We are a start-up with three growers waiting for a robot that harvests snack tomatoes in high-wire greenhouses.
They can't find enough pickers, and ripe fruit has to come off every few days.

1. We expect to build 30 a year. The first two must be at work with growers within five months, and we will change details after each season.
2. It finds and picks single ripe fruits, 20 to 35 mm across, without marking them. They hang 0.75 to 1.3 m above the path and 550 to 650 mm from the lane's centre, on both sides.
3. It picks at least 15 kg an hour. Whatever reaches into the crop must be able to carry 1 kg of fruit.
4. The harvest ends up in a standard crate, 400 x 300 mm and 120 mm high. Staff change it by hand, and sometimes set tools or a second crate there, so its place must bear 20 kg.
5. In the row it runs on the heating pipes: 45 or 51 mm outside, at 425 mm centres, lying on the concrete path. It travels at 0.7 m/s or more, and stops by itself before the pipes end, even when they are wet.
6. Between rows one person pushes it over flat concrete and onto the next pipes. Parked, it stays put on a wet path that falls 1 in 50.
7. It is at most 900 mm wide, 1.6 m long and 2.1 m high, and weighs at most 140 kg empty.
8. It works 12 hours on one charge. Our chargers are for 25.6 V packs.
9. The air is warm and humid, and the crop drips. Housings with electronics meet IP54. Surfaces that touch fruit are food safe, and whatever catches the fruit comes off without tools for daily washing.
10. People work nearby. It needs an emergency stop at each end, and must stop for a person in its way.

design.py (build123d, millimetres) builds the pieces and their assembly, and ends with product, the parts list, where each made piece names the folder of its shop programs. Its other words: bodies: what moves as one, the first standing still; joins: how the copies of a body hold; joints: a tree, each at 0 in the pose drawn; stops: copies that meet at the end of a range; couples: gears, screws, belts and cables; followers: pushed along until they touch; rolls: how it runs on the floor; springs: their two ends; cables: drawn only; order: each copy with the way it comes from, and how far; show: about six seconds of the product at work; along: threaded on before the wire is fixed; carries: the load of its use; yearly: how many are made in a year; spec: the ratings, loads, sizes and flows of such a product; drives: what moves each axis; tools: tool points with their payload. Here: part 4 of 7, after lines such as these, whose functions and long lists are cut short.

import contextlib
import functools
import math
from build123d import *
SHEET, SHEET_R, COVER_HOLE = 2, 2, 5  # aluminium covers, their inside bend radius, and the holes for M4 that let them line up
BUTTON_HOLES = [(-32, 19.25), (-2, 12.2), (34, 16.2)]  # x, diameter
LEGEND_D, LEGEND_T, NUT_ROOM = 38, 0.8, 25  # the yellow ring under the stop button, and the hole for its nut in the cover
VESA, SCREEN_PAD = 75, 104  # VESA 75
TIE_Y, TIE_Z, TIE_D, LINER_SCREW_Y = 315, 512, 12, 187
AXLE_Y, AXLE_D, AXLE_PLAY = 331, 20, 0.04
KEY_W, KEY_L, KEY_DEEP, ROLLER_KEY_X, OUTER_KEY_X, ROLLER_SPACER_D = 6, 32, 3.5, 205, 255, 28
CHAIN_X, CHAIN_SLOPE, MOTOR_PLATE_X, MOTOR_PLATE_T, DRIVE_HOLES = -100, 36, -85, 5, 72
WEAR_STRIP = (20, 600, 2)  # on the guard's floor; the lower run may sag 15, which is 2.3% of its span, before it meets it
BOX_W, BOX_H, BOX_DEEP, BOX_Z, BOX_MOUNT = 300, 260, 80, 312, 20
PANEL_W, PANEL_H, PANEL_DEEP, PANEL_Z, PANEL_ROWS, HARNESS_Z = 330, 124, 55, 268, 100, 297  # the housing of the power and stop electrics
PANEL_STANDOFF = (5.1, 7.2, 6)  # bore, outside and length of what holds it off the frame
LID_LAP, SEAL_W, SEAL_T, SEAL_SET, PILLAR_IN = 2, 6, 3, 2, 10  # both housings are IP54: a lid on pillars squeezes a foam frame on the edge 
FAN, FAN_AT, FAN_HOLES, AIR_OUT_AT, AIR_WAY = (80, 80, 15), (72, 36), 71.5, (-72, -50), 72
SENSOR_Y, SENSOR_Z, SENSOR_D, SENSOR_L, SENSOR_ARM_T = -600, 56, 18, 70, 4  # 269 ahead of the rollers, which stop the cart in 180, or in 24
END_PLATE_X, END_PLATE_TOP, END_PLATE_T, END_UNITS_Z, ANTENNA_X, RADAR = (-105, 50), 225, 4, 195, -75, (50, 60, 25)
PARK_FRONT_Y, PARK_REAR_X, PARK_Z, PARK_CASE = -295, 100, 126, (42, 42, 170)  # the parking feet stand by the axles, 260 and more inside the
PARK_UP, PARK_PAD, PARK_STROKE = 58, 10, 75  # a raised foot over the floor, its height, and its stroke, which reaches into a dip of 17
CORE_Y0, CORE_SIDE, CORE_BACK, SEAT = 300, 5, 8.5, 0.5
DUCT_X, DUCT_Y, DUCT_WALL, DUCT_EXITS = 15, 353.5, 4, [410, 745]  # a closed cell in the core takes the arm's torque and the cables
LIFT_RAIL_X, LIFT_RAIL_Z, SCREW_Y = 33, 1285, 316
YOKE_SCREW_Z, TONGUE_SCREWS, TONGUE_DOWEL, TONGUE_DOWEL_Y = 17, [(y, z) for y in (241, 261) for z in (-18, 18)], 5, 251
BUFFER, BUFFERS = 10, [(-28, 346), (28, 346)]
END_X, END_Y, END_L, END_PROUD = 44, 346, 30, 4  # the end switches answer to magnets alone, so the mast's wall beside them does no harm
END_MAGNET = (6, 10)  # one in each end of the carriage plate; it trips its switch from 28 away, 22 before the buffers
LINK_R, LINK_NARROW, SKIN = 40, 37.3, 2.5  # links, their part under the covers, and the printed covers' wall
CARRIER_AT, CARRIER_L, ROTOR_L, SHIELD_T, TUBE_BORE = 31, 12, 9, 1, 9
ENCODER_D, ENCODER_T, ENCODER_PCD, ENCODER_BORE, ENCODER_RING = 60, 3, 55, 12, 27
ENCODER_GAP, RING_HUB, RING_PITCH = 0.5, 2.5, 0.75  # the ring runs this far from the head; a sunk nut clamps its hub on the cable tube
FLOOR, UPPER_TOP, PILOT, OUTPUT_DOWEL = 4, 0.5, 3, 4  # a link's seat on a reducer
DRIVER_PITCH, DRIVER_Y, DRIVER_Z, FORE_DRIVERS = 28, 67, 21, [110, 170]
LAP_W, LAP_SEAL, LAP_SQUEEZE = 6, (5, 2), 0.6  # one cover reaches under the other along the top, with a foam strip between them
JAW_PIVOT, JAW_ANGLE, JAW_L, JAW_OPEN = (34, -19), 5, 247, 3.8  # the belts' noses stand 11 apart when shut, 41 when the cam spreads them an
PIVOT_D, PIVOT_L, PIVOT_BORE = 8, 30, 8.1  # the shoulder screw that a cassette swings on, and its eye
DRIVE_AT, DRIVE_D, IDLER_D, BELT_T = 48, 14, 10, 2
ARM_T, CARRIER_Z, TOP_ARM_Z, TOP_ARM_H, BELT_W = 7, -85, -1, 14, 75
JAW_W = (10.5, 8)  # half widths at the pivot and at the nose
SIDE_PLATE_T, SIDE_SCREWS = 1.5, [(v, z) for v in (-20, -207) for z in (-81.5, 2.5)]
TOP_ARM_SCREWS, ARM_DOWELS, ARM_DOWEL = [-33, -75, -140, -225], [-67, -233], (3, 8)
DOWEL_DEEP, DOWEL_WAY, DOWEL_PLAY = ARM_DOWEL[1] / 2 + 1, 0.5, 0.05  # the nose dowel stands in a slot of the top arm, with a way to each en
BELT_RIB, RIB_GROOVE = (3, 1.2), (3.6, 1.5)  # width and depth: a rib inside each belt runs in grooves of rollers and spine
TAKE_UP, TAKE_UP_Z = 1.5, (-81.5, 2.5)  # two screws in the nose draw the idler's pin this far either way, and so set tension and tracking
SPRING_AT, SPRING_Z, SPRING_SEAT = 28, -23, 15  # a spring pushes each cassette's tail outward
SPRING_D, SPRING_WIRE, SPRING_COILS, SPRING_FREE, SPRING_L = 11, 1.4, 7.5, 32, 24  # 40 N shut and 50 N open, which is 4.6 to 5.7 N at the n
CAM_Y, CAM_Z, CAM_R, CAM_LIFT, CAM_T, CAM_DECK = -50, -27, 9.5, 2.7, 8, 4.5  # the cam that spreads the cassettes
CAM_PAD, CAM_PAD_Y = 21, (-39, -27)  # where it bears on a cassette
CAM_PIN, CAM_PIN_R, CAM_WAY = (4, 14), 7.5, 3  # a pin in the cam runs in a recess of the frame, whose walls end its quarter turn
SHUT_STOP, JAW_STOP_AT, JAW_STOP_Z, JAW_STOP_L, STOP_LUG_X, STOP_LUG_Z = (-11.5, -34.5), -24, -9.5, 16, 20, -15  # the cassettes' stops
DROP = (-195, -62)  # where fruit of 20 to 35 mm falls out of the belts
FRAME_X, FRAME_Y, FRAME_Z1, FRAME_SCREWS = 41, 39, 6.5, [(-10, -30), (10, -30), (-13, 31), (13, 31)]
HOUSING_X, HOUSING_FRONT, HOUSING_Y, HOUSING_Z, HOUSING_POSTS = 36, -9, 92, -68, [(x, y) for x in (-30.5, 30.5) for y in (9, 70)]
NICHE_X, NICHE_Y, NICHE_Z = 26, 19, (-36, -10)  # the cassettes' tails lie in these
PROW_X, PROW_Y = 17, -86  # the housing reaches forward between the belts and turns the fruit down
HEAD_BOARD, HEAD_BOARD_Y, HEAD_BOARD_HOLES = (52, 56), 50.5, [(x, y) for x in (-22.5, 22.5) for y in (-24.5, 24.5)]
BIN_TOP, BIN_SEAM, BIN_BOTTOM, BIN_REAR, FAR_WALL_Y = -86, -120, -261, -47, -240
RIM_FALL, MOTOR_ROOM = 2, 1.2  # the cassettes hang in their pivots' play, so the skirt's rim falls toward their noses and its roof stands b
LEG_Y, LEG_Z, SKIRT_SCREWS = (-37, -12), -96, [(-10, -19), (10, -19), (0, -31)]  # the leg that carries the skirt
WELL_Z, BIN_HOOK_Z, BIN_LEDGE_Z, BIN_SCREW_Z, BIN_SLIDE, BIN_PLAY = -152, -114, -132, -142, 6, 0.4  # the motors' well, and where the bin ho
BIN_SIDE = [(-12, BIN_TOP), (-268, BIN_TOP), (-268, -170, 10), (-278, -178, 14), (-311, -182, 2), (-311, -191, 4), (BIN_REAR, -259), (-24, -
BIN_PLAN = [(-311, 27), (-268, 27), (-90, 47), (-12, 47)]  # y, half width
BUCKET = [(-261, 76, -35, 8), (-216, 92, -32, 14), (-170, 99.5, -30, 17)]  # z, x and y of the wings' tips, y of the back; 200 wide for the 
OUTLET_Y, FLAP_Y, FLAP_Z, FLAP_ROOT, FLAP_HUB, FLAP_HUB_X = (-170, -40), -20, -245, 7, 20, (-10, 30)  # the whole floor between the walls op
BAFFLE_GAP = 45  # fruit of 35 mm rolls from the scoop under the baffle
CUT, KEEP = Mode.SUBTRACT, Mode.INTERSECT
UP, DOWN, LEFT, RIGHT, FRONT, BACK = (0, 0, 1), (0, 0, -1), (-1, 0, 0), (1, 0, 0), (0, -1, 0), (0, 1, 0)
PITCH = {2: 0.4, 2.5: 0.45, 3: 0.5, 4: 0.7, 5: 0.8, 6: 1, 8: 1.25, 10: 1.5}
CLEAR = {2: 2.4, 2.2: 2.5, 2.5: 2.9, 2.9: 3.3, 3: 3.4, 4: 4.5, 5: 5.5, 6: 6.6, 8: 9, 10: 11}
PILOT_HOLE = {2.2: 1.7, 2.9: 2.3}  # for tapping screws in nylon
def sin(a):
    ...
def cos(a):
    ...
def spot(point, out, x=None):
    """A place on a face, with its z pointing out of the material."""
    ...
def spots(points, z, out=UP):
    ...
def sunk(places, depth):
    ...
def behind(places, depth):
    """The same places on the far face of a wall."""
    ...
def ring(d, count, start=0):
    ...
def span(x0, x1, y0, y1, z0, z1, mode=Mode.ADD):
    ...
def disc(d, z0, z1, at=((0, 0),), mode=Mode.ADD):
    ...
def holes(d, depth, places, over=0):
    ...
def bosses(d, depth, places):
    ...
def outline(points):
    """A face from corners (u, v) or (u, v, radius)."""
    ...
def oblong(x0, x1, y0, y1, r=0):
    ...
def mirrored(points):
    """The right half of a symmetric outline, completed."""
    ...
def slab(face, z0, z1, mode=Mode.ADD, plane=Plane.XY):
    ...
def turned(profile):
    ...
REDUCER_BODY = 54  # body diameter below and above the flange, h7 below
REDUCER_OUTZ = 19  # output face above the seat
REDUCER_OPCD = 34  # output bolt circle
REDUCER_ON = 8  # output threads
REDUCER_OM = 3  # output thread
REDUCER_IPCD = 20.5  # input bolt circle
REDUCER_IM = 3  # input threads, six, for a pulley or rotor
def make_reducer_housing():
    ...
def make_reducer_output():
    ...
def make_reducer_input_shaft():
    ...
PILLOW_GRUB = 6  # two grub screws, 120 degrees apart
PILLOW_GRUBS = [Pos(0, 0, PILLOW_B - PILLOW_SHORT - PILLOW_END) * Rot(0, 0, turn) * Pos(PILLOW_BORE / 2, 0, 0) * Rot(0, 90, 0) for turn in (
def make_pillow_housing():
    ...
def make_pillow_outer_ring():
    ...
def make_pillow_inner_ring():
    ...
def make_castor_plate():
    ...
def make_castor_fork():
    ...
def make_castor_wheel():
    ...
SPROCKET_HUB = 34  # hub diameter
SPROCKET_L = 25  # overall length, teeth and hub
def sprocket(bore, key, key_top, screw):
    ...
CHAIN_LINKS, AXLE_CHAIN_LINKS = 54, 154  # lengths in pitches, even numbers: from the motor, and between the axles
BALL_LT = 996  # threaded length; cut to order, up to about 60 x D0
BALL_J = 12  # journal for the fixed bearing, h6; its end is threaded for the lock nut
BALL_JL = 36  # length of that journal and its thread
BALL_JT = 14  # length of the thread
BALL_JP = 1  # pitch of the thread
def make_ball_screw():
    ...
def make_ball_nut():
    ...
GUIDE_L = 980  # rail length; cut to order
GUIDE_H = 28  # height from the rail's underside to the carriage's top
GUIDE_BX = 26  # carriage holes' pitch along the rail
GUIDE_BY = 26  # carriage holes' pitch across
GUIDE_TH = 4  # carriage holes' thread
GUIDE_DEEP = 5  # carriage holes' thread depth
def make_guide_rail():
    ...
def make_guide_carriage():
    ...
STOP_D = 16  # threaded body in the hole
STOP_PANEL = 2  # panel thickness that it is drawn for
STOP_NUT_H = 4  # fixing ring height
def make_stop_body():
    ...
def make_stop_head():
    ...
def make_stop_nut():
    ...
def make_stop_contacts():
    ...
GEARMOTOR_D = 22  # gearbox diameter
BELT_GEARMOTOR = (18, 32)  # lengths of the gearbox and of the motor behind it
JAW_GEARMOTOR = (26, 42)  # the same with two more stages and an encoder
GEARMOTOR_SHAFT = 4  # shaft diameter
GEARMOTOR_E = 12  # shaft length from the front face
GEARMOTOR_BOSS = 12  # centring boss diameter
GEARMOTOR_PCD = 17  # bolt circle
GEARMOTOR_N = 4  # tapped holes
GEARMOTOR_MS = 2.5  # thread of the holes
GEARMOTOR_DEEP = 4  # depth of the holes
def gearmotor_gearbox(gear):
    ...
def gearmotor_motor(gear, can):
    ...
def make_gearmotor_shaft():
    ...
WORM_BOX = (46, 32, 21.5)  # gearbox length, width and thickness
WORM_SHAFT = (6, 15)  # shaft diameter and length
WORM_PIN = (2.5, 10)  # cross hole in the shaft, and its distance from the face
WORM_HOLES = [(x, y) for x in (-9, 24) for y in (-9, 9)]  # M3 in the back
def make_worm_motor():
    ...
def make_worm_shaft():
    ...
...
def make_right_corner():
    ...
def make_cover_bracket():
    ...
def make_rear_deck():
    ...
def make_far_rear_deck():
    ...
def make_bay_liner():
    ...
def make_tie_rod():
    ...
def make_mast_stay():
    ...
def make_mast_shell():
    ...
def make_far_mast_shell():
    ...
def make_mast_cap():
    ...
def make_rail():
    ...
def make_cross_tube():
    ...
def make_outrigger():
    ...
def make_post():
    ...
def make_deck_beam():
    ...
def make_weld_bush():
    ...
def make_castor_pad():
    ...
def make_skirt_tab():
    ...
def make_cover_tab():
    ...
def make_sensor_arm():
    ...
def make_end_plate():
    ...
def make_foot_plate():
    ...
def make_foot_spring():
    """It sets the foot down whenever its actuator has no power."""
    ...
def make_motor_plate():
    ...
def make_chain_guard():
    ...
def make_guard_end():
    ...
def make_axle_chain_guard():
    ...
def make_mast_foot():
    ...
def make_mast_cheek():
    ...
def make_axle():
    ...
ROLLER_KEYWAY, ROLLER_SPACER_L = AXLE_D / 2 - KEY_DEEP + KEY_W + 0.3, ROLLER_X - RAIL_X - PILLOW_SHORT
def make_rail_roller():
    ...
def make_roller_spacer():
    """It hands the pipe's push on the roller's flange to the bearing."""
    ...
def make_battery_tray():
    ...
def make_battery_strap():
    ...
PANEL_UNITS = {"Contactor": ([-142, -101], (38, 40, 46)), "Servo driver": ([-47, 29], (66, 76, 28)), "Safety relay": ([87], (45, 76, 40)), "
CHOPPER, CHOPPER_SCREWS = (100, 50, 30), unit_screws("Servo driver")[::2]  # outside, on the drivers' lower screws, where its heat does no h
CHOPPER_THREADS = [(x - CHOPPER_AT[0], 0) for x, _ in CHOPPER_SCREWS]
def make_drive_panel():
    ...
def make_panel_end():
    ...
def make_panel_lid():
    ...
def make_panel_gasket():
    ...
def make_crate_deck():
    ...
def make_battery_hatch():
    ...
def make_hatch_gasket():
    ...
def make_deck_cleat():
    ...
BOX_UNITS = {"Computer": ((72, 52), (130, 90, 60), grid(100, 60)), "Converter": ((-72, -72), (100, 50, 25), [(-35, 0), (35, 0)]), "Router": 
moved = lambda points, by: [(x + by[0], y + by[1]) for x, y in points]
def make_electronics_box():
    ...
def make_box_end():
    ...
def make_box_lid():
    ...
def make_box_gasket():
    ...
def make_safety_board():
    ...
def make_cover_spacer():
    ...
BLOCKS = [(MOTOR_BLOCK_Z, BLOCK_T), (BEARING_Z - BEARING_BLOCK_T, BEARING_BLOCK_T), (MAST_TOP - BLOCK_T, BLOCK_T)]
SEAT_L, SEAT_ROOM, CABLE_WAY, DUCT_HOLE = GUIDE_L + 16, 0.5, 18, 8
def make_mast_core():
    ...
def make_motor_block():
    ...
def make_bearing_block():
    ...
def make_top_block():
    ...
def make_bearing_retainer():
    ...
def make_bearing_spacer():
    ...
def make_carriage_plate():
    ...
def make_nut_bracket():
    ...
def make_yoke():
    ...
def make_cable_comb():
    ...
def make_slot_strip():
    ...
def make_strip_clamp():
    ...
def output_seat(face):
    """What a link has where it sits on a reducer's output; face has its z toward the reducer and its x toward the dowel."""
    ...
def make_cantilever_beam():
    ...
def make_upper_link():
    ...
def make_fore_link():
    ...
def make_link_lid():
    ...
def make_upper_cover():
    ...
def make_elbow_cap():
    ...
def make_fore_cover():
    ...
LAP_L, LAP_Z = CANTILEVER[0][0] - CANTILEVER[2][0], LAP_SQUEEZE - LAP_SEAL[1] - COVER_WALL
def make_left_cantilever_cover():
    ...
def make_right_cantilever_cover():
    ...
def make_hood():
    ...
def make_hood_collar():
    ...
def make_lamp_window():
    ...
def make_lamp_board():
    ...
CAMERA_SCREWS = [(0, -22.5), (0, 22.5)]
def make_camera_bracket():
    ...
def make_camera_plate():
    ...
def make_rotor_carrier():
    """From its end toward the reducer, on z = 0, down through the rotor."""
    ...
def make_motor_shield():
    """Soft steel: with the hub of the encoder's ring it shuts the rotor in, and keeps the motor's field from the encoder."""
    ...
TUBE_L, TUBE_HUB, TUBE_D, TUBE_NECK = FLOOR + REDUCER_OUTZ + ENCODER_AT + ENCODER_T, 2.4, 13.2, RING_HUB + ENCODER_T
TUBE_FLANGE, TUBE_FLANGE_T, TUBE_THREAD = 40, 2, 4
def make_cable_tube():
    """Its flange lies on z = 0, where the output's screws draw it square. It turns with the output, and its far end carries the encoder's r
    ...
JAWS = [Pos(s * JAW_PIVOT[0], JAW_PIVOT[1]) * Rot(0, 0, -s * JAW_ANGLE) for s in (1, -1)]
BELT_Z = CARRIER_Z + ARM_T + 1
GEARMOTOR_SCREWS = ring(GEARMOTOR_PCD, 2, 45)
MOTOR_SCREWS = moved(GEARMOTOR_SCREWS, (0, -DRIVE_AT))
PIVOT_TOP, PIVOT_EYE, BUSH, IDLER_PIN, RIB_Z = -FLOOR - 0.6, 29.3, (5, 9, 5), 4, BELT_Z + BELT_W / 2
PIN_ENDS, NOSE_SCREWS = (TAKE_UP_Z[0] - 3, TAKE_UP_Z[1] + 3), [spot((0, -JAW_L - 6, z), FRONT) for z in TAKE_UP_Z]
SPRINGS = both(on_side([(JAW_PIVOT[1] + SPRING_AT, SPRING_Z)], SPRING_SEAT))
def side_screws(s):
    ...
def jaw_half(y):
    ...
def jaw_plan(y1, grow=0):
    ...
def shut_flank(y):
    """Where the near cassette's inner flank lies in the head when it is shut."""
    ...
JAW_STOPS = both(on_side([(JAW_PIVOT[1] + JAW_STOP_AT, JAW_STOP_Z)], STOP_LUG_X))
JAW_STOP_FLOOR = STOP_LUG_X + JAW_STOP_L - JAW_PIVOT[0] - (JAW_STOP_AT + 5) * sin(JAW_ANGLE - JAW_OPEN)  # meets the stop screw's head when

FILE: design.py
def make_head_frame():
    ears = [(s * JAW_PIVOT[0], JAW_PIVOT[1]) for s in (1, -1)]
    with BuildPart() as frame:
        root, tip = map(shut_flank, SHUT_STOP)  # the cassettes shut on this tongue
        slab(outline(mirrored([(*tip, 2), (*root, 4.2), (FRAME_X, -27, 7), (FRAME_X, 16, 20), (16, FRAME_Y, 20)])), -FLOOR, FRAME_Z1)
        slab(outline(mirrored([(PROW_X - 2, CAM_Y - 15, 4), (STOP_LUG_X, tip[1], 2), (STOP_LUG_X, root[1] - 6, 2)])), STOP_LUG_Z, -FLOOR)  # holds the stop screws and covers the cam
        holes(5, 13, JAW_STOPS)
        wall, far = CAM_PIN[0] / 2, CAM_PIN_R + 4.5
        slab(oblong(-wall, far, CAM_Y - far, CAM_Y + wall, 4.2), STOP_LUG_Z, STOP_LUG_Z + CAM_WAY, CUT)  # the cam's stops
        disc(REDUCER_BODY + 2, PILOT, FRAME_Z1, mode=CUT)
        output_seat(spot((0, 0, 0), UP, RIGHT))
        disc(SHOULDER_THREAD[PIVOT_D][0], -FLOOR, FRAME_Z1, ears, CUT)
        disc(3, -FLOOR, FRAME_Z1, FRAME_SCREWS, CUT)
    return frame.part


def take_up_slot(z0, z1, screw):
    with BuildSketch(Plane.XY.offset(z0)) as slot:
        with Locations((0, -JAW_L)):
            SlotCenterToCenter(2 * TAKE_UP, IDLER_PIN + 0.2, rotation=90)
    extrude(slot.sketch, z1 - z0, mode=CUT)
    holes(CLEAR[2], 6, [screw])


@functools.cache
def make_belt_carrier():
    bed = lambda y: (DRIVE_D + (y + DRIVE_AT) * (DRIVE_D - IDLER_D) / (JAW_L - DRIVE_AT)) / 2 - 0.3
    y0, y1, deck = -JAW_L + IDLER_D / 2 + 2, -DRIVE_AT - 12, CARRIER_Z + ARM_T
    with BuildPart() as carrier:
        slab(jaw_plan(-12), CARRIER_Z, TOP_ARM_Z)
        span(-20, 20, -JAW_L - 10, -DRIVE_AT + 11.5, deck, TOP_ARM_Z, CUT)
        span(-20, 20, -16, 0, PIVOT_TOP, TOP_ARM_Z, CUT)
        for s in (1, -1):  # the foot stands back behind the belt, so that fruit falls past it
            waist = [(jaw_half(DROP[0]) + 1, DROP[0] - 8), *[(bed(y) + 1, y) for y in DROP], (jaw_half(DROP[1]) + 1, DROP[1] + 4)]
            slab(outline([(s * x, y) for x, y in waist]), CARRIER_Z, deck, CUT)
        slab(oblong(-7, 7, -14, 7, 6), PIVOT_TOP - PIVOT_EYE, PIVOT_TOP)  # the pivot's eye
        slab(oblong(-7, 5, 0, SPRING_AT + 8.5, 2), PIVOT_TOP - PIVOT_EYE, NICHE_Z[1] - 2)  # the tail, with the spring's cup
        holes(SPRING_D + 1, 12, [JAWS[0].inverse() * SPRINGS[0] * Pos(0, 0, SPRING_L)])
        slab(oblong(-CAM_PAD, -8, *CAM_PAD_Y, 1), CAM_Z, CAM_Z + CAM_T + 1)
        slab(outline(mirrored([(bed(y0), y0, 2), (bed(y1), y1, 2)])), deck, TOP_ARM_Z)  # backs the belt
        for a, b in zip(TOP_ARM_SCREWS[1:], TOP_ARM_SCREWS[2:]):
            slab(outline(mirrored([(bed(b) - 2.7, b + 6, 1.5), (bed(a) - 2.7, a - 6, 1.5)])), CARRIER_Z, TOP_ARM_Z, CUT)
        for s in (1, -1):  # the rib's way
            way = [(bed(y0) - BELT_RIB[1], y0), (bed(y1) - BELT_RIB[1], y1), (JAW_W[0], y1), (JAW_W[0], y0)]
            slab(outline([(s * x, y) for x, y in way]), RIB_Z - RIB_GROOVE[0] / 2 - 0.3, RIB_Z + RIB_GROOVE[0] / 2 + 0.3, CUT)
        disc(PIVOT_BORE, CARRIER_Z, 0, mode=CUT)
        disc(GEARMOTOR_BOSS + 0.3, CARRIER_Z, CARRIER_Z + 2.3, [(0, -DRIVE_AT)], CUT)
        disc(9, CARRIER_Z, deck, [(0, -DRIVE_AT)], CUT)
        disc(CLEAR[2.5], CARRIER_Z, deck, MOTOR_SCREWS, CUT)
        disc(5, deck - 2.5, deck, MOTOR_SCREWS, CUT)
        disc(ARM_DOWEL[0], TOP_ARM_Z - ARM_DOWEL[1] / 2, TOP_ARM_Z, [(0, y) for y in ARM_DOWELS], CUT)
        disc(PILOT_HOLE[2.9], TOP_ARM_Z - 10, TOP_ARM_Z, [(0, y) for y in TOP_ARM_SCREWS], CUT)
        floor = on_side([(JAW_STOP_AT, JAW_STOP_Z)], JAW_STOP_FLOOR)  # the stop screw's way, and room for its head
        holes(8, 2 * JAW_W[0], floor)
        holes(12, 0, floor, JAW_W[0])
        holes(PILOT_HOLE[2.2], 6.5, [p for p in side_screws(1) if p.position.Z < TOP_ARM_Z])
        take_up_slot(CARRIER_Z, deck, NOSE_SCREWS[0])
    return carrier.part


def make_far_belt_carrier():
    with BuildPart() as carrier:
        add(mirror(make_belt_carrier(), Plane.YZ, mode=Mode.PRIVATE))
    return carrier.part


def make_top_arm():
    top = TOP_ARM_Z + TOP_ARM_H
    with BuildPart() as arm:
        slab(jaw_plan(-16), TOP_ARM_Z, top)
        slab(jaw_plan(-16, SIDE_PLATE_T), TOP_ARM_Z + ARM_T + 1, top)
        disc(BUSH[1] - 0.1, TOP_ARM_Z, TOP_ARM_Z + BUSH[2], [(0, -DRIVE_AT)], CUT)
        take_up_slot(TOP_ARM_Z, PIN_ENDS[1] + 0.5, NOSE_SCREWS[1])
        disc(ARM_DOWEL[0], TOP_ARM_Z, TOP_ARM_Z + DOWEL_DEEP, [(0, ARM_DOWELS[0])], CUT)  # the dowel beside the bush places the arm
        with BuildSketch(Plane.XY.offset(TOP_ARM_Z)):  # the one in the nose only keeps it from turning
            with Locations((0, ARM_DOWELS[1])):
                SlotCenterToCenter(2 * DOWEL_WAY, ARM_DOWEL[0] + DOWEL_PLAY, rotation=90)
        extrude(amount=DOWEL_DEEP, mode=CUT)
        disc(CLEAR[2.9], TOP_ARM_Z, top, [(0, y) for y in TOP_ARM_SCREWS], CUT)
        disc(6.2, TOP_ARM_Z + 5, top, [(0, y) for y in TOP_ARM_SCREWS], CUT)
        holes(PILOT_HOLE[2.2], 6.5, [p for s in (1, -1) for p in side_screws(s) if p.position.Z > TOP_ARM_Z])
    return arm.part


def make_side_plate():
    with BuildPart() as plate:
        slab(oblong(-JAW_L + 1, 4, CARRIER_Z + 0.2, TOP_ARM_Z + ARM_T + 0.5, 1), -SIDE_PLATE_T / 2, SIDE_PLATE_T / 2)
        disc(CLEAR[2.2], -1, 1, SIDE_SCREWS, CUT)
    return plate.part


ROLLER_SET_Z = CARRIER_Z + 10


def rib_groove(r):
    """Its corners in a roller's profile, from below."""
    w, deep = RIB_GROOVE
    return [(r, RIB_Z - w / 2), (r - deep, RIB_Z - w / 2), (r - deep, RIB_Z + w / 2), (r, RIB_Z + w / 2)]


def make_drive_roller():
    r, z0, z1 = DRIVE_D / 2, BELT_Z - 0.5, TOP_ARM_Z - 0.5
    with BuildPart() as roller:
        turned([(0, CARRIER_Z + 2.5), (4, CARRIER_Z + 2.5), (4, z0), (r, z0), *rib_groove(r), (r, z1), (2.47, z1), (2.47, TOP_ARM_Z + 4), (2, TOP_ARM_Z + 4.5), (0, TOP_ARM_Z + 4.5)])
        disc(GEARMOTOR_SHAFT, CARRIER_Z, CARRIER_Z + GEARMOTOR_E + 1.5, mode=CUT)
        holes(3, r, [spot((r, 0, ROLLER_SET_Z), RIGHT)])
    return roller.part


def make_idler():
    r, z0, z1 = IDLER_D / 2, CARRIER_Z + ARM_T + 0.3, TOP_ARM_Z - 0.3
    with BuildPart() as idler:
        turned([(2.1, z0), (r - 0.3, z0), (r, z0 + 0.3), *rib_groove(r), (r, z1 - 0.3), (r - 0.3, z1), (2.1, z1)])
    return idler.part


def make_idler_pin():
    with BuildPart() as pin:
        disc(IDLER_PIN, *PIN_ENDS)
        holes(2, IDLER_PIN, [spot((0, -IDLER_PIN / 2, z), FRONT) for z in TAKE_UP_Z])
    return pin.part


CAM_SCREW = spot((CAM_R, 0, CAM_T / 2), RIGHT)


def make_jaw_cam():
    """A quarter turn spreads both cassettes. After each loss of supply the head board runs it gently back until its pin stands at the stop, and counts from there."""
    with BuildPart() as cam:
        with BuildSketch():
            SlotCenterToCenter(2 * CAM_LIFT, 2 * CAM_R, rotation=90)
        extrude(amount=CAM_T)
        disc(GEARMOTOR_SHAFT, 0, CAM_T, mode=CUT)
        disc(CAM_PIN[0], 0, CAM_T, [(0, -CAM_PIN_R)], CUT)
        holes(3, CAM_R, [CAM_SCREW])
    return cam.part


def make_jaw_spring():
    with BuildPart() as spring:
        disc(SPRING_D, 0, SPRING_L)
        disc(SPRING_D - 2 * SPRING_WIRE, 0, SPRING_L, mode=CUT)
    return spring.part


def make_picking_belt():
    def loop(grow):
        with BuildSketch() as sketch:
            a, b, lean = DRIVE_D / 2 + grow, IDLER_D / 2 + grow, math.degrees(math.asin((DRIVE_D - IDLER_D) / 2 / (JAW_L - DRIVE_AT)))
            Polygon(*mirrored([(b * cos(lean), -JAW_L - b * sin(lean)), (a * cos(lean), -DRIVE_AT - a * sin(lean))]), align=None)
            with Locations((0, -DRIVE_AT)):
                Circle(a)
            with Locations((0, -JAW_L)):
                Circle(b)
        return sketch.face()
    with BuildPart() as belt:
        slab(loop(BELT_T), BELT_Z, BELT_Z + BELT_W)
        slab(loop(0), BELT_Z, RIB_Z - BELT_RIB[0] / 2, CUT)
        slab(loop(0), RIB_Z + BELT_RIB[0] / 2, BELT_Z + BELT_W, CUT)
        slab(loop(-BELT_RIB[1]), BELT_Z, BELT_Z + BELT_W, CUT)
    return belt.part


HOUSING_TOP, HOUSING_FLOOR = -FLOOR, HOUSING_Z + SHEET
FRUIT_SENSOR, JAW_MOTOR = spot((0, PROW_Y, -46), FRONT), Pos(0, CAM_Y, CAM_Z - 0.5 - CAM_DECK)
HOUSING_GLAND = spot((15, HOUSING_Y, -36), BACK, RIGHT)
HEAD_BOARD_SEAT = spot((0, HEAD_BOARD_Y, HOUSING_TOP - 11), DOWN, RIGHT)  # its sockets face the lid
HEAD_PLUGS = {"arm": (-7, 22), "fruit": (10, 23), "belts": (10, -23), "flap": (-7, -23), "jaws": (22, 6)}


def housing_body(inset):
    y0, y1, z0, z1 = HOUSING_FRONT + inset, HOUSING_Y - inset, HOUSING_FLOOR + inset, HOUSING_TOP - inset * 3.5 / SKIN
    with BuildPart() as body:
        slab(outline([(y0, z0), (y1, z0, 12 - inset), (y1, z1, 22 - inset), (y0, z1)]), inset - HOUSING_X, HOUSING_X - inset, plane=Plane.YZ)
        slab(oblong(inset - HOUSING_X, HOUSING_X - inset, y0, y1, 8 - inset), z0, z1, KEEP)
    return body.part


def make_head_housing():
    deck, top, x = JAW_MOTOR.position.Z, STOP_LUG_Z - 0.3, PROW_X - SKIN
    board_posts, motor_screws = [HEAD_BOARD_SEAT * Pos(*hole) for hole in HEAD_BOARD_HOLES], moved(GEARMOTOR_SCREWS, (0, CAM_Y))
    with BuildPart() as housing:
        add(housing_body(0))
        slab(oblong(-PROW_X, PROW_X, FRAME_SCREWS[0][1] - 4.5, 0, 2), HOUSING_FLOOR, HOUSING_TOP)  # neck, prow and leg
        slab(oblong(-PROW_X, PROW_X, PROW_Y, LEG_Y[1], 4), BIN_TOP + BIN_PLAY, top)
        slab(oblong(-PROW_X, PROW_X, *LEG_Y, 4), LEG_Z, HOUSING_FLOOR)
        add(housing_body(SKIN), mode=CUT)
        slab(oblong(SKIN - HOUSING_X, HOUSING_X - SKIN, HOUSING_FRONT + SKIN, HOUSING_Y - 13, 8 - SKIN), HOUSING_FLOOR, HOUSING_FLOOR + SKIN, CUT)
        for s in (1, -1):
            span(s * (SPRING_SEAT - SKIN), s * (HOUSING_X - SKIN), HOUSING_FRONT + SKIN, NICHE_Y + SKIN, NICHE_Z[0] - SKIN, HOUSING_TOP - 1)
            span(s * NICHE_X, s * HOUSING_X, HOUSING_FRONT, NICHE_Y, *NICHE_Z, CUT)
        holes(SPRING_D + 1, 0, SPRINGS, NICHE_X - SPRING_SEAT)
        disc(TUBE_FLANGE + 2, HOUSING_TOP - TUBE_FLANGE_T - 4.5, HOUSING_TOP, mode=CUT)
        slab(oblong(-x, x, PROW_Y + 8, LEG_Y[0] - 0.5, 2), BIN_TOP, deck, CUT)  # the jaw motor's room, and the way for its lead
        span(-x, x, CAM_Y, 0, HOUSING_FLOOR + SKIN, NICHE_Z[0] - SKIN, CUT)
        disc(2 * (CAM_R + CAM_LIFT + 1), deck + CAM_DECK, top, [(0, CAM_Y)], CUT)
        span(-PROW_X, PROW_X, CAM_Y - 10, CAM_Y + 8, deck + CAM_DECK, top, CUT)
        disc(GEARMOTOR_BOSS + 0.3, deck, top, [(0, CAM_Y)], CUT)
        disc(CLEAR[2.5], deck, top, motor_screws, CUT)
        disc(5.2, deck + CAM_DECK - 2.5, top, motor_screws, CUT)
        disc(8, HOUSING_FLOOR, HOUSING_FLOOR + 14, HOUSING_POSTS)
        disc(PILOT_HOLE[2.9], HOUSING_FLOOR, HOUSING_FLOOR + 10, HOUSING_POSTS, CUT)
        bosses(6, 9, board_posts)
        holes(PILOT_HOLE[2.2], 7, board_posts)
        disc(CLEAR[3], HOUSING_TOP - 4, HOUSING_TOP, FRAME_SCREWS, CUT)
        disc(7, LEG_Z, HOUSING_TOP - 3.5, FRAME_SCREWS[:2], CUT)  # lets the driver through
        disc(5, LEG_Z, LEG_Z + 10, SKIRT_SCREWS, CUT)
        holes(8, 8, [FRUIT_SENSOR])
        holes(12, 5, [HOUSING_GLAND], 1)
    return housing.part


def make_housing_lid():
    with BuildPart() as lid:
        slab(oblong(-HOUSING_X, HOUSING_X, HOUSING_FRONT, HOUSING_Y - 11, 8), 0, SHEET)
        disc(CLEAR[2.9], 0, SHEET, HOUSING_POSTS, CUT)
    return lid.part


def make_head_board():
    with BuildPart() as board:
        slab(oblong(-HEAD_BOARD[0] / 2, HEAD_BOARD[0] / 2, -HEAD_BOARD[1] / 2, HEAD_BOARD[1] / 2), 0, 1.6)
        disc(2.7, 0, 1.6, HEAD_BOARD_HOLES, CUT)
    return board.part


def bin_plan(inset):
    (nose, half), *rows = BIN_PLAN
    return outline(mirrored([(half - inset, nose + inset, 16 - inset), *[(x - inset, y) for y, x in rows]]))


WELL_Y, HOOK_X = BIN_REAR - SKIN, 12
SKIRT_CABLES, BIN_SCREW = spots([(26, -30), (-37, -28)], BIN_SEAM, DOWN), spot((0, BIN_REAR, BIN_SCREW_Z), BACK)

def make_skirt():
    """It stays on the head and carries the bin. Its well keeps the belt motors and their leads from the fruit."""
    front, rear, wide = BIN_SIDE[1][0], BIN_SIDE[0][0], BIN_PLAN[-1][1]
    with BuildPart() as skirt:
        slab(outline([(front, BIN_SEAM), (rear, BIN_SEAM), (rear, BIN_TOP), (front, BIN_TOP - RIM_FALL)]), -wide, wide, plane=Plane.YZ)
        span(-wide, 0, front, FAR_WALL_Y, BIN_SEAM, BIN_TOP, CUT)  # the far wall stands back
        slab(bin_plan(0), WELL_Z, 0, KEEP)
        with BuildPart(mode=CUT):  # the fruit's way
            span(-wide, wide, front, PROW_Y, BIN_SEAM, BIN_TOP)
            span(-wide, wide, FAR_WALL_Y, FAR_WALL_Y + SKIN, BIN_SEAM, BIN_TOP - 14, CUT)  # the sill for the bin's hook
            slab(bin_plan(SKIN), WELL_Z, 0, KEEP)
        span(-HOOK_X - BIN_PLAY, HOOK_X + BIN_PLAY, FAR_WALL_Y, FAR_WALL_Y + SKIN, BIN_HOOK_Z, BIN_HOOK_Z + 5, CUT)
        x = wide - SKIN
        slab(outline([(PROW_Y, BIN_SEAM), (PROW_Y, WELL_Z, 8), (WELL_Y, WELL_Z, 2), (WELL_Y, BIN_SEAM)]), BIN_PLAY - x, x - BIN_PLAY, plane=Plane.YZ)  # the well
        with BuildPart(mode=CUT):
            slab(outline([(PROW_Y + SKIN, BIN_TOP - SKIN), (PROW_Y + SKIN, WELL_Z + SKIN, 8 - SKIN), (WELL_Y - SKIN, WELL_Z + SKIN), (WELL_Y - SKIN, BIN_SEAM + SKIN), (rear - SKIN, BIN_SEAM + SKIN), (rear - SKIN, BIN_TOP - SKIN)]), -x, x, plane=Plane.YZ)
            span(-PROW_X - SKIN, PROW_X + SKIN, LEG_Y[0] - SKIN, rear, BIN_SEAM, BIN_TOP, CUT)
            span(-HOOK_X - 3, HOOK_X + 3, WELL_Y - 9, WELL_Y, WELL_Z, BIN_SEAM, CUT)
        span(-HOOK_X - BIN_PLAY, HOOK_X + BIN_PLAY, WELL_Y - BIN_SLIDE, WELL_Y, BIN_LEDGE_Z, BIN_LEDGE_Z + 5, CUT)
        holes(5, 7, sunk([BIN_SCREW], SKIN))
        span(-PROW_X - 0.3, PROW_X + 0.3, LEG_Y[0] - 0.3, rear, LEG_Z, BIN_TOP, CUT)  # the socket for the housing's leg
        disc(CLEAR[4], BIN_SEAM, LEG_Z, SKIRT_SCREWS, CUT)
        span(SKIN - PROW_X, PROW_X - SKIN, PROW_Y + 8, LEG_Y[0], BIN_SEAM + 14, BIN_TOP, CUT)  # the three motors hang through its roof
        with BuildSketch(Plane.XY.offset(BIN_TOP)):
            with Locations(*mirrored([(JAW_PIVOT[0] - DRIVE_AT * sin(JAW_ANGLE - JAW_OPEN / 2), JAW_PIVOT[1] - DRIVE_AT)])):
                SlotCenterToCenter(DRIVE_AT * sin(JAW_OPEN), GEARMOTOR_D + 2 * MOTOR_ROOM)
        extrude(amount=-SKIN, mode=CUT)
        holes(8, SKIN, SKIRT_CABLES)
    return skirt.part


def bucket(inset):
    rows = []
    for z, x, y, back in BUCKET:
        z, root = z - (z == BUCKET[-1][0]) * inset, BIN_REAR + inset
        tip = [(x - 1.2 * inset, y + inset, z), (x - 1.2 * inset, y + 9 - inset / 2, z)]
        corners = [tip[1], tip[0], (36, root, z), (-36, root, z), *[(-a, b, c) for a, b, c in tip]]
        rows.append(Wire([*[Edge.make_line(a, b) for a, b in zip(corners, corners[1:])], Edge.make_three_point_arc(corners[-1], (0, back - inset, z), corners[0])]))
    return Solid.make_loft(rows)


FLAP, FLAP_PLAY, FLAP_PIN = Pos(0, FLAP_Y, FLAP_Z), 0.5, (5, 24)
FLAP_MOTOR, FLAP_PIVOT = spot((FLAP_HUB_X[0] - FLAP_PLAY, FLAP_Y, FLAP_Z), RIGHT, UP), spot((FLAP_HUB_X[1], FLAP_Y, FLAP_Z), RIGHT)
FLAP_RIB, FLAP_PIN_SEAT = 3, 4.9
FLAP_MOTOR_SCREWS = behind([FLAP_MOTOR * Pos(*hole) for hole in WORM_HOLES], WORM_BOX[2] + FLAP_RIB)
BIN_SOCKET = spot((-6, -28, BUCKET[-1][0]), UP, BACK)
CHUTE_FALL = (BIN_SIDE[5][1] - BIN_SIDE[6][1]) / (BIN_REAR - BIN_SIDE[5][0])


def chute_floor(y):
    return BIN_SIDE[6][1] + SKIN + 0.1 + (BIN_REAR - y) * CHUTE_FALL


def make_catch_bin():
    """It comes off for washing after one thumb screw and one plug. The fruit lies between upright walls; the wings behind them house the flap's drive."""
    top, wide, (lip, back), nose = BIN_SEAM - BIN_PLAY, BIN_PLAN[-1][1], OUTLET_Y, BIN_PLAN[0][0]
    roof, rib = BUCKET[-1][0] - SKIN, FLAP_MOTOR_SCREWS[0].position.X
    with BuildPart() as bin_:
        slab(outline(BIN_SIDE), -wide, wide, plane=Plane.YZ)
        slab(bin_plan(0), BIN_BOTTOM, top, KEEP)
        slab(outline([(nose, 0), (nose, BIN_SIDE[3][1]), (FAR_WALL_Y, BIN_SIDE[3][1], 14), (FAR_WALL_Y, 0)]), -wide, 0, CUT, Plane.YZ)  # the far wall stands back
        add(bucket(0))
        with BuildPart(mode=CUT):  # the fruit's room and its outlet
            slab(outline([(WELL_Y, 0), (nose, 0), (nose, chute_floor(nose)), (lip, chute_floor(lip)), (lip - 1, BIN_BOTTOM), (back, BIN_BOTTOM), (back, roof), (WELL_Y, roof)]), -wide, wide, plane=Plane.YZ)
            slab(bin_plan(SKIN), BIN_BOTTOM, 0, KEEP)
            span(-wide, wide, FAR_WALL_Y, FAR_WALL_Y + SKIN, chute_floor(FAR_WALL_Y) + BAFFLE_GAP, top, CUT)  # a baffle holds the top of the heap back when the arm swings
        with BuildPart(mode=CUT):  # the drive's room, open below
            add(bucket(SKIN))
            span(-wide, wide, BIN_REAR, back + SKIN, FLAP_Z + FLAP_ROOT, 0, CUT)
            for s in (1, -1):
                span(s * (wide - SKIN), s * wide, BIN_REAR, back + SKIN, BIN_BOTTOM, 0, CUT)
            span(rib, rib + FLAP_RIB, back + SKIN, wide, BIN_BOTTOM, FLAP_Z + 32, CUT)
            span(FLAP_HUB_X[1] + FLAP_PLAY, FLAP_HUB_X[1] + 8, back + SKIN, wide, BIN_BOTTOM, FLAP_Z + 20, CUT)
        span(SKIN - wide, wide - SKIN, BIN_REAR, back + SKIN, BIN_BOTTOM, FLAP_Z + FLAP_ROOT, CUT)
        slab(outline([(back, FLAP_Z), (back, BIN_BOTTOM), (back + 8, BIN_BOTTOM)]), SKIN - wide, wide - SKIN, CUT, Plane.YZ)
        y = FAR_WALL_Y + SKIN + BIN_PLAY  # the hook and the ledge that it hangs on
        slab(outline([(FAR_WALL_Y, top - 10), (y + 4, top - 4), (y + 4, BIN_HOOK_Z + 4, 2), (y + 1 - BIN_SLIDE, BIN_HOOK_Z + 4, 1), (y + 1 - BIN_SLIDE, BIN_HOOK_Z, 1.5), (y, BIN_HOOK_Z), (y, top), (FAR_WALL_Y, top)]), -HOOK_X, HOOK_X, plane=Plane.YZ)
        slab(outline([(BIN_REAR, BIN_LEDGE_Z), (BIN_REAR, BIN_LEDGE_Z + 4), (WELL_Y + 1 - BIN_SLIDE, BIN_LEDGE_Z + 4, 1), (WELL_Y + 1 - BIN_SLIDE, BIN_LEDGE_Z, 1.5)]), -HOOK_X, HOOK_X, plane=Plane.YZ)
        holes(CLEAR[4], SKIN, [BIN_SCREW])
        holes(8.2, SKIN, [BIN_SOCKET])
        holes(CLEAR[3], FLAP_RIB, FLAP_MOTOR_SCREWS)
        holes(FLAP_PIN_SEAT, 0, [FLAP_PIVOT], 8)
        holes(6.5, 0, FLAP_MOTOR_SCREWS + sunk([FLAP_PIVOT], -8), 70)  # ways for the driver and the pivot pin
    return bin_.part


def make_bin_flap():
    tip, root, (x0, x1) = OUTLET_Y[0] + 2 - FLAP_Y, OUTLET_Y[1] - 1.5 - FLAP_Y, FLAP_HUB_X
    top = chute_floor(tip + FLAP_Y) - FLAP_Z
    with BuildPart() as flap:
        slab(outline([(tip, top), (tip, top - SKIN), (0, -FLAP_ROOT / 2), (0, FLAP_ROOT / 2)]), -50, 50, plane=Plane.YZ)
        slab(Pos(0, -FLAP_Y) * bin_plan(SKIN + 1), -FLAP_HUB, top, KEEP)
        for side in ((-50, x0), (x1, 50)):
            span(*side, root, 0, -FLAP_HUB, top, CUT)
        bosses(FLAP_HUB, x1 - x0, [spot((x1, 0, 0), RIGHT)])
        holes(WORM_SHAFT[0], WORM_SHAFT[1] + 2, [spot((x0, 0, 0), LEFT)])
        holes(FLAP_PIN[0] + 0.2, 12, [spot((x1, 0, 0), RIGHT)])
        holes(WORM_PIN[0] + 0.3, FLAP_HUB, [spot((x0 - FLAP_PLAY + WORM_PIN[1], 0, FLAP_HUB / 2), UP)])  # the cross pin is tight in the shaft; the flap's weight takes up its play here
    return flap.part


# ==== The list of pieces
PIECES, MAKERS = {}, {}
GREY, BLACK, DARK = "#5b5d68 paint", "#15161a paint", "#1d1e22 plastic"
STEEL, SHEET_ALLOY, ALLOY = "mild steel S235", "aluminium 5052-H32", "aluminium 6061-T6"


def made(material, finish, *makers):
    for maker in makers:
        folder = maker.__name__.removeprefix("make_")
        name = folder.replace("_", " ").capitalize()
        PIECES[name], MAKERS[name] = {"folder": folder, "material": material, "finish": finish}, maker


def bought(name, maker, label, material=None, finish=None, grams=None, threads=None, **more):
    given = {"bought": label, "material": material, "finish": finish, "grams": grams, "threads": threads, **more}
    PIECES[name], MAKERS[name] = {word: value for word, value in given.items() if value}, maker


def thread(d, z0, z1, points=((0, 0),), male=False, pitch=None):
    return [{"male": male, "d": d, "pitch": pitch or PITCH[d], "from": [x, y, z0], "to": [x, y, z1]} for x, y in points]


def grub_threads(d, bore):
    return [{"male": False, "d": d, "pitch": PITCH[d], "from": [x * SPROCKET_HUB / 2, y * SPROCKET_HUB / 2, SPROCKET_L / 2], "to": [x * bore / 2, y * bore / 2, SPROCKET_L / 2]} for x, y in ((1, 0), (0, 1))]


made(STEEL, BLACK, make_rail, make_cross_tube, make_outrigger, make_post, make_deck_beam, make_weld_bush, make_castor_pad, make_skirt_tab, make_cover_tab, make_sensor_arm,
     make_end_plate, make_foot_plate, make_motor_plate, make_mast_foot, make_mast_cheek, make_battery_tray, make_battery_strap)
made("steel C45", "blackened steel", make_axle)
made(STEEL, "zinc steel", make_motor_shield)
made("PA6", "#e8e4d8 plastic", make_rail_roller)
made("acetal (POM)", "white plastic", make_idler)
made("ABS", "white plastic", make_cover_spacer)
made("stainless steel 304", "stainless steel", make_tie_rod, make_mast_stay, make_idler_pin, make_jaw_spring, make_bearing_spacer, make_roller_spacer, make_bearing_retainer)
made("spring steel", "zinc steel", make_foot_spring)
made("rubber EPDM", "black rubber", make_hatch_gasket)
made("foam", "black rubber", make_panel_gasket, make_box_gasket)
made(SHEET_ALLOY, "aluminium", make_electronics_box, make_box_end, make_box_lid, make_deck_cleat, make_button_plate, make_camera_bracket, make_camera_plate)
made(SHEET_ALLOY, GREY, make_side_panel, make_rear_deck, make_far_rear_deck, make_mast_shell, make_far_mast_shell)
made(SHEET_ALLOY, BLACK, make_drive_panel, make_panel_end, make_panel_lid, make_fender, make_axle_chain_guard, make_crate_deck, make_battery_hatch, make_bay_liner, make_slot_strip, make_link_lid, make_side_plate, make_housing_lid)
made("aluminium 6063-T6", GREY, make_mast_core)
made(ALLOY, "aluminium", make_motor_block, make_bearing_block, make_top_block, make_carriage_plate, make_nut_bracket, make_strip_clamp, make_cantilever_beam, make_rotor_carrier,
     make_cable_tube, make_drive_roller, make_head_frame, make_jaw_cam)
made(ALLOY, "#15161a anodised", make_yoke, make_upper_link, make_fore_link)
made("ABS", GREY, make_nose_cover, make_rear_cover)
made("PA12", BLACK, make_left_corner, make_right_corner)
made("PA12", GREY, make_mast_cap, make_left_cantilever_cover, make_right_cantilever_cover, make_hood, make_hood_collar, make_upper_cover, make_fore_cover, make_elbow_cap,
     make_top_arm)
# Fruit touches these four. Their paint is a smooth coating, which its supplier must declare fit for food contact on sintered PA12 and for daily washing; bores for pins, shafts and the sensor stay bare
made("PA12", GREY, make_head_housing, make_skirt, make_catch_bin)
made("PA12", BLACK, make_bin_flap)
made("PA12", DARK, make_belt_carrier, make_far_belt_carrier, make_cover_bracket, make_chain_guard, make_guard_end, make_cable_comb)
made("acrylic", "#f4ece4 plastic", make_lamp_window)
made("FR4", "green", make_lamp_board, make_head_board, make_safety_board)
for name, (_, t) in zip(("Bearing block", "Top block"), BLOCKS[1:]):
    PIECES[name]["threads"] = thread(8, 0, t, [(END_X, END_Y - SCREW_Y)], pitch=1)
PIECES["Cable tube"]["threads"] = thread(ENCODER_BORE, -TUBE_L, TUBE_THREAD - TUBE_L, male=True, pitch=RING_PITCH)

for name, maker, grams, finish in (("Castor plate", make_castor_plate, 153, "zinc steel"), ("Castor fork", make_castor_fork, 194, "zinc steel")):
    bought(name, maker, CASTOR := "swivel castor, top plate 77 x 67, 75 x 25 polyurethane, 75 kg", "zinc steel", finish, grams)
bought("Castor wheel", make_castor_wheel, CASTOR, "rubber", "#a89a6c plastic", 87)
bought("Pillow block", make_pillow_housing, PILLOW := "pillow block ball bearing 204 with two M6 set screws, shaft 20, 33.3 high, bolts 95 apart", "cast iron", "green paint", 500)
bought("Pillow outer ring", make_pillow_outer_ring, PILLOW, "bearing steel 100Cr6 with rubber seals", "bright steel", 88)
bought("Pillow inner ring", make_pillow_inner_ring, PILLOW, "bearing steel 100Cr6", "bright steel", 72,
       [{"male": False, "d": PILLOW_GRUB, "pitch": PITCH[PILLOW_GRUB], "from": list((grub * Pos(0, 0, 4)).position), "to": list(grub.position)} for grub in PILLOW_GRUBS])
bought("Axle sprocket", lambda: sprocket(AXLE_D, KEY_W, ROLLER_KEYWAY, 6), "sprocket 06B-1, 15 teeth, bore 20, keyway 6", "steel C45", "steel", 141, grub_threads(6, AXLE_D))
bought("Motor sprocket", lambda: sprocket(TRAVEL_SHAFT[0], 5, 9.8, 5), "sprocket 06B-1, 15 teeth, bore 15, keyway 5", "steel C45", "steel", 168, grub_threads(5, TRAVEL_SHAFT[0]))
for name, links, grams in (("Chain", CHAIN_LINKS, 211), ("Axle chain", AXLE_CHAIN_LINKS, 602)):
    bought(name, functools.partial(chain, links), f"roller chain 06B-1, simplex, {links} pitches", "steel", "steel", grams)
bought("Axle key", lambda: key(KEY_W, KEY_L), "parallel key DIN 6885 A 6 x 6 x 32", "steel C45", "steel", 9)
bought("Motor key", lambda: key(5, 20), "parallel key DIN 6885 A 5 x 5 x 20", "steel C45", "steel", 4)
bought("Tie collar", make_tie_collar, "adjusting ring DIN 705 A 12 x 22 x 12", "stainless steel 303", "stainless steel", 24,
       [{"male": False, "d": 6, "pitch": PITCH[6], "from": list(COLLAR_GRUB.position), "to": [TIE_D / 2, 0, COLLAR_L / 2]}])
bought("End washer", lambda: sleeve(8.4, 24, 2), "large washer ISO 7093 M8, 8.4 x 24 x 2", "steel", "zinc steel", 6)
bought("Travel motor", make_travel_motor, TRAVEL := "brushless gear motor 24 V 250 W, 20 to 1, 14 N m, with encoder and spring brake", "aluminium", "black paint", 4300, thread(6, 0, -12, grid(DRIVE_HOLES, DRIVE_HOLES)))
bought("Travel shaft", make_travel_shaft, TRAVEL, "steel C45", "steel", 85)
bought("Battery", make_battery, "lithium iron phosphate battery 25.6 V 100 Ah with two handles, protection circuit and thermistor", "ABS", DARK, 21000)
bought("Breaker", make_breaker, "sealed circuit breaker and isolator switch 48 V 50 A", "PA6", DARK, 70, thread(3, 0, -6, BREAKER_SCREWS))
bought("Breaker boot", make_breaker_boot, "sealing boot for a rocker 30 x 14, with its frame", "silicone", "black rubber", 6)
bought("Servo driver", lambda: footed(PANEL_UNITS["Servo driver"][1]), "servo driver 24 V 15 A, 40 A peak, CAN, with soft start, safe torque off, safe brake output and brake release input", "aluminium", "#15161a anodised", 260)
bought("Contactor", lambda: footed(PANEL_UNITS["Contactor"][1], True), "contactor 48 V 60 A, coil 24 V 4 W, with mirror contact", "PA6", DARK, 190)
bought("Brake chopper", lambda: finned(CHOPPER, CHOPPER_THREADS), "potted brake chopper for 24 V with its resistor, IP65, clamps at 30 V, 300 J a stop", "aluminium", "#15161a anodised", 220, thread(4, 0, 6, CHOPPER_THREADS))
bought("Safety relay", lambda: footed(PANEL_UNITS["Safety relay"][1]), "configurable safety relay 24 V 2 W, three two-channel inputs with muting, feedback loop, three safe outputs 4 A with delay", "PA6", "#f2c21a plastic", 200)
bought("Radar", lambda: footed(RADAR, terminals=False), "safety radar sensor 24 V 2 W, IP67, 60 GHz, range 4 m, two-channel output", "PA6", DARK, 110)
bought("Foot actuator", make_foot_actuator, PARK := f"back-drivable linear actuator 24 V 1.5 A, IP65, 400 N, stroke {PARK_STROKE}, draws in while powered, 3 W to hold", "aluminium", "aluminium", 520,
       [{"male": False, "d": 5, "pitch": PITCH[5], "from": [x, PARK_CASE[1] / 2, z], "to": [x, PARK_CASE[1] / 2 - 9, z]} for x, z in PARK_SCREWS])
bought("Foot rod", make_foot_rod, PARK, "stainless steel 303", "stainless steel", 130, thread(10, PARK_SPIGOT - PARK_SPRING_L, PARK_SPIGOT - PARK_SPRING_L + 20))
bought("Parking foot", make_parking_foot, "machine foot 42 with a non-slip sole, stud M10 x 15", "stainless steel 303", "#15161a paint", 90, thread(10, PARK_SPIGOT + 15, PARK_SPIGOT, male=True))
bought("Wear strip", lambda: strip(*WEAR_STRIP), "self-adhesive nylon wear strip 20 x 2", "PA6", "#e8e4d8 plastic", 27)
bought("Antenna", make_antenna, "wireless dome antenna 48 x 22, stud M12 x 1", "ABS", DARK, 45, thread(12, 0, -14, male=True, pitch=1))
bought("Fan", make_fan, "fan 12 V 2 W, 80 x 15, 45 m3/h", "PBT-GF30", DARK, 60, thread(4, 0, FAN[2], grid(FAN_HOLES, FAN_HOLES)))
bought("Fuse holder", lambda: footed(PANEL_UNITS["Fuse holder"][1]), "blade fuse holder 32 V 30 A, with its fuse", "PA6", DARK, 35)
for name, label, grams in (("Computer", "fanless GPU computer 12 V 40 W with two camera inputs", 950), ("Converter", "DC converter 24 V to 12 V 100 W", 210), ("Router", "wireless router 12 V 5 W", 140)):
    bought(name, functools.partial(finned, *BOX_UNITS[name][1:]), label, "aluminium", "#15161a anodised", grams, thread(4, 0, 6, BOX_UNITS[name][2]))
for name, cables in PIERCED.items():
    bought(name, functools.partial(membrane_entry, cables), f"rubber membrane grommet, IP65, hole 25, for 2 mm sheet, pierced {' + '.join(f'{d:g}' for *_, d in cables)}", "rubber", "black rubber", 2.4)
bought("Filter guard", make_filter_guard, "louvred filter guard for an 80 mm fan, IP54 with its mat", "ABS", DARK, 40)
bought("Filter mat", make_filter_mat, "open-cell air filter mat 80 x 5, class G3", "foam", "white plastic", 1)
bought("Panel standoff", lambda: sleeve(*PANEL_STANDOFF), "self-clinching standoff with a plain bore, 5.1 x 7.2 x 6", "stainless steel 303", "stainless steel", 1)
for name, deep, grams in (("Panel pillar", PANEL_DEEP, 18), ("Box pillar", BOX_DEEP, 27)):
    long = deep + SEAL_SET - SHEET
    bought(name, functools.partial(pillar, long), f"hexagon standoff M4 x {long}, female-female, 7 across flats", "brass", "nickel", grams, thread(4, 0, 10) + thread(4, long, long - 10))
bought("Mast grommet", lambda: wall_grommet(CABLE_WAY, CORE_BACK, 1.8), "rubber grommet for an 18 mm hole, bore 14, 8.5 mm wall", "rubber", "black rubber", 3)
bought("Duct grommet", lambda: wall_grommet(DUCT_HOLE, DUCT_WALL, 0.6), "rubber grommet for an 8 mm hole, bore 4, 4 mm wall", "rubber", "black rubber", 0.5)
bought("Cable bush", make_cable_bush, "slit rubber strain relief bush for a 16 mm hole, five cores of 2.1", "rubber", "black rubber", 2.5)
bought("Lap seal", lambda: strip(LAP_SEAL[0], LAP_L, LAP_SEAL[1]), "self-adhesive closed-cell EPDM foam strip 5 x 2", "foam", "black rubber", 0.5)
bought("Port plug", make_port_plug, "rubber blanking plug for a 16 mm hole, 2 mm panel", "rubber", "#5b5d68 rubber", 1.5)
bought("Grease distributor", make_distributor, "grease distributor with a nipple and five metered outlets for 3 mm tube", "aluminium", "aluminium", 20)
for name, maker, grams in (("run", make_loop_run, 38), ("bend", make_loop_bend, 8), ("end", make_loop_end, 4)):
    bought(f"Energy chain {name}", maker, "energy chain 10 x 16, inside 7 x 13, radius 33, 1100 long, with end brackets", "PA6-GF30", "black plastic", grams)
bought("Box mount", lambda: buffer(20, BOX_MOUNT, 6, 8, 7), "rubber mount 20 x 20 M6, stud 8 mm and tapped hole", "rubber", "black rubber", 18, thread(6, 0, -8, male=True) + thread(6, BOX_MOUNT, BOX_MOUNT - 7))
bought("Crate stop", lambda: buffer(20, 25, 6, 10, 0), "rubber buffer 20 x 25 M6, one stud 10 mm", "rubber", "black rubber", 16, thread(6, 0, -10, male=True))
bought("Lift buffer", lambda: buffer(15, BUFFER, 4, 10, 0), "rubber buffer 15 x 10 M4, one stud 10 mm", "rubber", "black rubber", 5, thread(4, 0, -10, male=True))
bought("Rail sensor", lambda: barrel(SENSOR_D, SENSOR_L), "inductive sensor M18 x 1, 24 V, range 20 mm", "brass", "nickel", 70, thread(SENSOR_D, 0, -SENSOR_L, male=True, pitch=1))
bought("Crate sensor", lambda: barrel(12, 45), "photoelectric sensor M12 x 1, 24 V", "brass", "nickel", 25, thread(12, 0, -45, male=True, pitch=1))
bought("End switch", lambda: barrel(8, END_L), "magnetic field sensor M8 x 1, 24 V, switches at 1 mT, blind to aluminium", "stainless steel 303", "stainless steel", 6, thread(8, 0, -END_L, male=True, pitch=1))
bought("End magnet", lambda: screw("Set", *END_MAGNET), "threaded actuating magnet M6 x 10, neodymium in stainless steel", "stainless steel 303", "stainless steel", 2, thread(6, 0, -END_MAGNET[1], male=True))
bought("Fruit sensor", lambda: barrel(7.95, 18), "photoelectric sensor, smooth barrel 8 mm, 5 V", "stainless steel 303", "stainless steel", 5)
bought("Guide rail", make_guide_rail, GUIDE := f"profile rail and carriage 15, standard, {GUIDE_L} long, 11.4 kN", "bearing steel", "ground steel", 1420)
bought("Guide block", make_guide_carriage, GUIDE, "bearing steel", "ground steel", 180, thread(GUIDE_TH, GUIDE_H, GUIDE_H - GUIDE_DEEP, grid(GUIDE_BX, GUIDE_BY)))
bought("Ball screw", make_ball_screw, BALL := f"ball screw and nut 16 x 16, thread {BALL_LT} long, 7.1 kN", "bearing steel", "bright steel", 1480, thread(BALL_J, -BALL_JL, BALL_JT - BALL_JL, male=True, pitch=BALL_JP))
bought("Ball nut", make_ball_nut, BALL, "bearing steel", "grey steel", 228)
bought("Circlip", make_circlip, "shaft circlip DIN 471 10 x 1, groove 9.6 x 1.1", "spring steel", "blackened steel", 0.4, flexible=True)
for size, bore, ring_d, outside in (("6001", 12, 17.1, 28), ("6000", 10, 15.1, 26)):
    bought(f"Inner ring {size}", functools.partial(sleeve, bore, ring_d, 8), f"BEARING {size}")
    bought(f"Outer ring {size}", functools.partial(sleeve, ring_d + 0.6, outside, 8), f"BEARING {size}")
bought("Lift motor", make_lift_motor, LIFT := "servo motor 24 V 200 W, 0.64 N m, flange 60, with spring brake and absolute encoder", "aluminium", "black paint", 1400)
bought("Lift shaft", make_lift_shaft, LIFT, "steel C45", "steel", 60)
bought("Coupling", make_coupling, "disc coupling 32 x 40 with clamping hubs, bores 14 and 10, 2.5 N m", "aluminium", "aluminium", 62,
       [{"male": False, "d": 3, "pitch": PITCH[3], "from": [x, 0.5, z], "to": [x, 11, z]} for x, _, z in (place.position for place in COUPLING_SCREWS)])
bought("Reducer housing", make_reducer_housing, REDUCER := "hollow strain wave gearbox size 14, ordered with a 3.5 long output spigot and a dowel hole, 80 to 1, 7.8 N m", "alloy steel", "blackened steel", 483)
bought("Reducer output", make_reducer_output, REDUCER, "bearing steel", "bright steel", 142, thread(REDUCER_OM, REDUCER_OUTZ, REDUCER_OUTZ - 4.5, ring(REDUCER_OPCD, REDUCER_ON)))
bought("Reducer input", make_reducer_input_shaft, REDUCER, "alloy steel", "bright steel", 74, thread(REDUCER_IM, -CARRIER_AT - 1.5, 3 - CARRIER_AT, ring(REDUCER_IPCD, 6)))
bought("Stator", make_stator, FRAMELESS := "frameless torque motor 50 x 8, bore 26, 24 V, 0.25 N m, with Hall sensors", "electrical steel", "copper", 83)
bought("Rotor", lambda: sleeve(26, 33.8, ROTOR_L), FRAMELESS, "steel", "nickel", 25)

bought("Encoder ring", make_encoder_ring, ENCODER := "absolute inductive ring encoder 60 x 3, steel hub, bore 12 E7, 19 bit, 5 V, for 0.2 off centre", "steel", "dark grey plastic", 12)
bought("Encoder head", make_encoder_head, ENCODER, "FR4", "green plastic", 13)
bought("Joint driver", make_joint_driver, "servo driver module 24 V 6 A, 12 A peak, CAN, with Hall and encoder inputs and lamp output", "aluminium", "#15161a anodised", 32, thread(3, 0, 6, [(-DRIVER_PITCH / 2, 0), (DRIVER_PITCH / 2, 0)]))
bought("Depth camera", make_depth_camera, "stereo depth camera 90 x 25 x 25, 3 W, powered over its coaxial cable", "aluminium", "#0c0c12 plastic", 75, thread(3, 0, 4, CAMERA_SCREWS))
for name, (gear, can), rating, grams in (("Belt", BELT_GEARMOTOR, "400 rpm, 0.07 N m", (27, 48)), ("Jaw", JAW_GEARMOTOR, "50 rpm, 0.5 N m, with encoder", (42, 58))):
    label = f"sealed planetary gear motor 22 mm, 12 V, {rating}"
    bought(f"{name} gearbox", functools.partial(gearmotor_gearbox, gear), label, "steel and zinc", "steel", grams[0], thread(GEARMOTOR_MS, 0, -GEARMOTOR_DEEP, ring(GEARMOTOR_PCD, GEARMOTOR_N, 45)))
    bought(f"{name} motor", functools.partial(gearmotor_motor, gear, can), label, "zinc steel", "grey zinc steel", grams[1])
    bought(f"{name} shaft", make_gearmotor_shaft, label, "steel C45", "steel", 2)
bought("Teal belt", make_picking_belt, BELT := "endless soft food-grade silicone belt 75 x 2 x 415, with a guide rib 3 x 1.2", "silicone", "#2fd6c0 rubber", 75)
bought("Dark belt", make_picking_belt, BELT, "silicone", "#3a3b40 rubber", 75)
bought("Roller bush", lambda: sleeve(*BUSH), "sintered bronze bush 5 x 9 x 5", "sintered bronze", "bronze", 1.5)
for name, d, length, grams in (("Pivot screw", PIVOT_D, PIVOT_L, 19), ("Stop screw", 6, JAW_STOP_L, 7)):
    size, threaded = SHOULDER_THREAD[d]
    bought(name, functools.partial(shoulder_screw, d, length), f"shoulder screw {d} x {length}, M{size}, ISO 7379, 12.9", "alloy steel", "blackened steel", grams, thread(size, 0, -threaded, male=True))
for name, d, length in (("Output dowel", OUTPUT_DOWEL, 8), ("Fork dowel", TONGUE_DOWEL, 20), ("Cam pin", *CAM_PIN), ("Arm dowel", *ARM_DOWEL), ("Flap pin", *FLAP_PIN)):
    bought(name, functools.partial(pin, d, length), f"ISO2338 {d}x{length}", finish="stainless steel")
bought("Cross pin", lambda: spring_pin(WORM_PIN[0], FLAP_HUB), f"slotted spring pin ISO 8752 {WORM_PIN[0]} x {FLAP_HUB}, A2", "stainless steel 304", "stainless steel", 0.5)
bought("Flap motor", make_worm_motor, WORM := "sealed self-locking worm gear motor 12 V, 10 rpm, 1 N m, with encoder", "zinc", "grey zinc steel", 125, thread(3, -WORM_BOX[2], 6 - WORM_BOX[2], WORM_HOLES))
bought("Flap shaft", make_worm_shaft, WORM, "stainless steel 303", "stainless steel", 6)
bought("Bin socket", make_bin_socket, "sealed panel socket M8, 6 poles, 30 V 1.5 A", "brass", "nickel", 5, thread(8, 0, -12, male=True, pitch=1))
bought("Bin plug", make_bin_plug, "sealed right-angle push-on plug M8, 6 poles, 30 V 1.5 A", "TPU", "black plastic", 5)
bought("Thumb screw", make_thumb_screw, "knurled thumb screw DIN 464 M4 x 8", "stainless steel 303", "stainless steel", 8, thread(4, 0, -8, male=True))
bought("Angle gland", make_angle_gland, "right-angle cable gland M12 x 1.5 for two cables", "brass", "nickel", 18, thread(12, 0, -8, male=True, pitch=1.5))
bought("Screen", make_screen, "touch screen 11.6 inch, 12 V 8 W, VESA 75", "ABS", "#0e0f12 plastic", 520, thread(4, 0, 6, grid(VESA, VESA)))
bought("Stop body", make_stop_body, STOP := "emergency stop button 16 mm, 30 mm head, twist release, 2 NC", "PA6", "#f2c21a plastic", 5, thread(STOP_D, -9.5, -0.5, male=True, pitch=1))
bought("Stop head", make_stop_head, STOP, "PA6", "#e8402e plastic", 6)
bought("Stop nut", make_stop_nut, STOP, "PA6", "grey plastic", 1.5, thread(STOP_D, -STOP_PANEL - STOP_NUT_H, -STOP_PANEL, pitch=1))
bought("Stop contacts", make_stop_contacts, STOP, "PA6", "grey plastic", 5)
bought("Legend ring", lambda: sleeve(BUTTON_HOLES[2][1], LEGEND_D, LEGEND_T), "yellow legend plate 38 for a 16 mm hole", "PC", "#f2c21a plastic", 1)
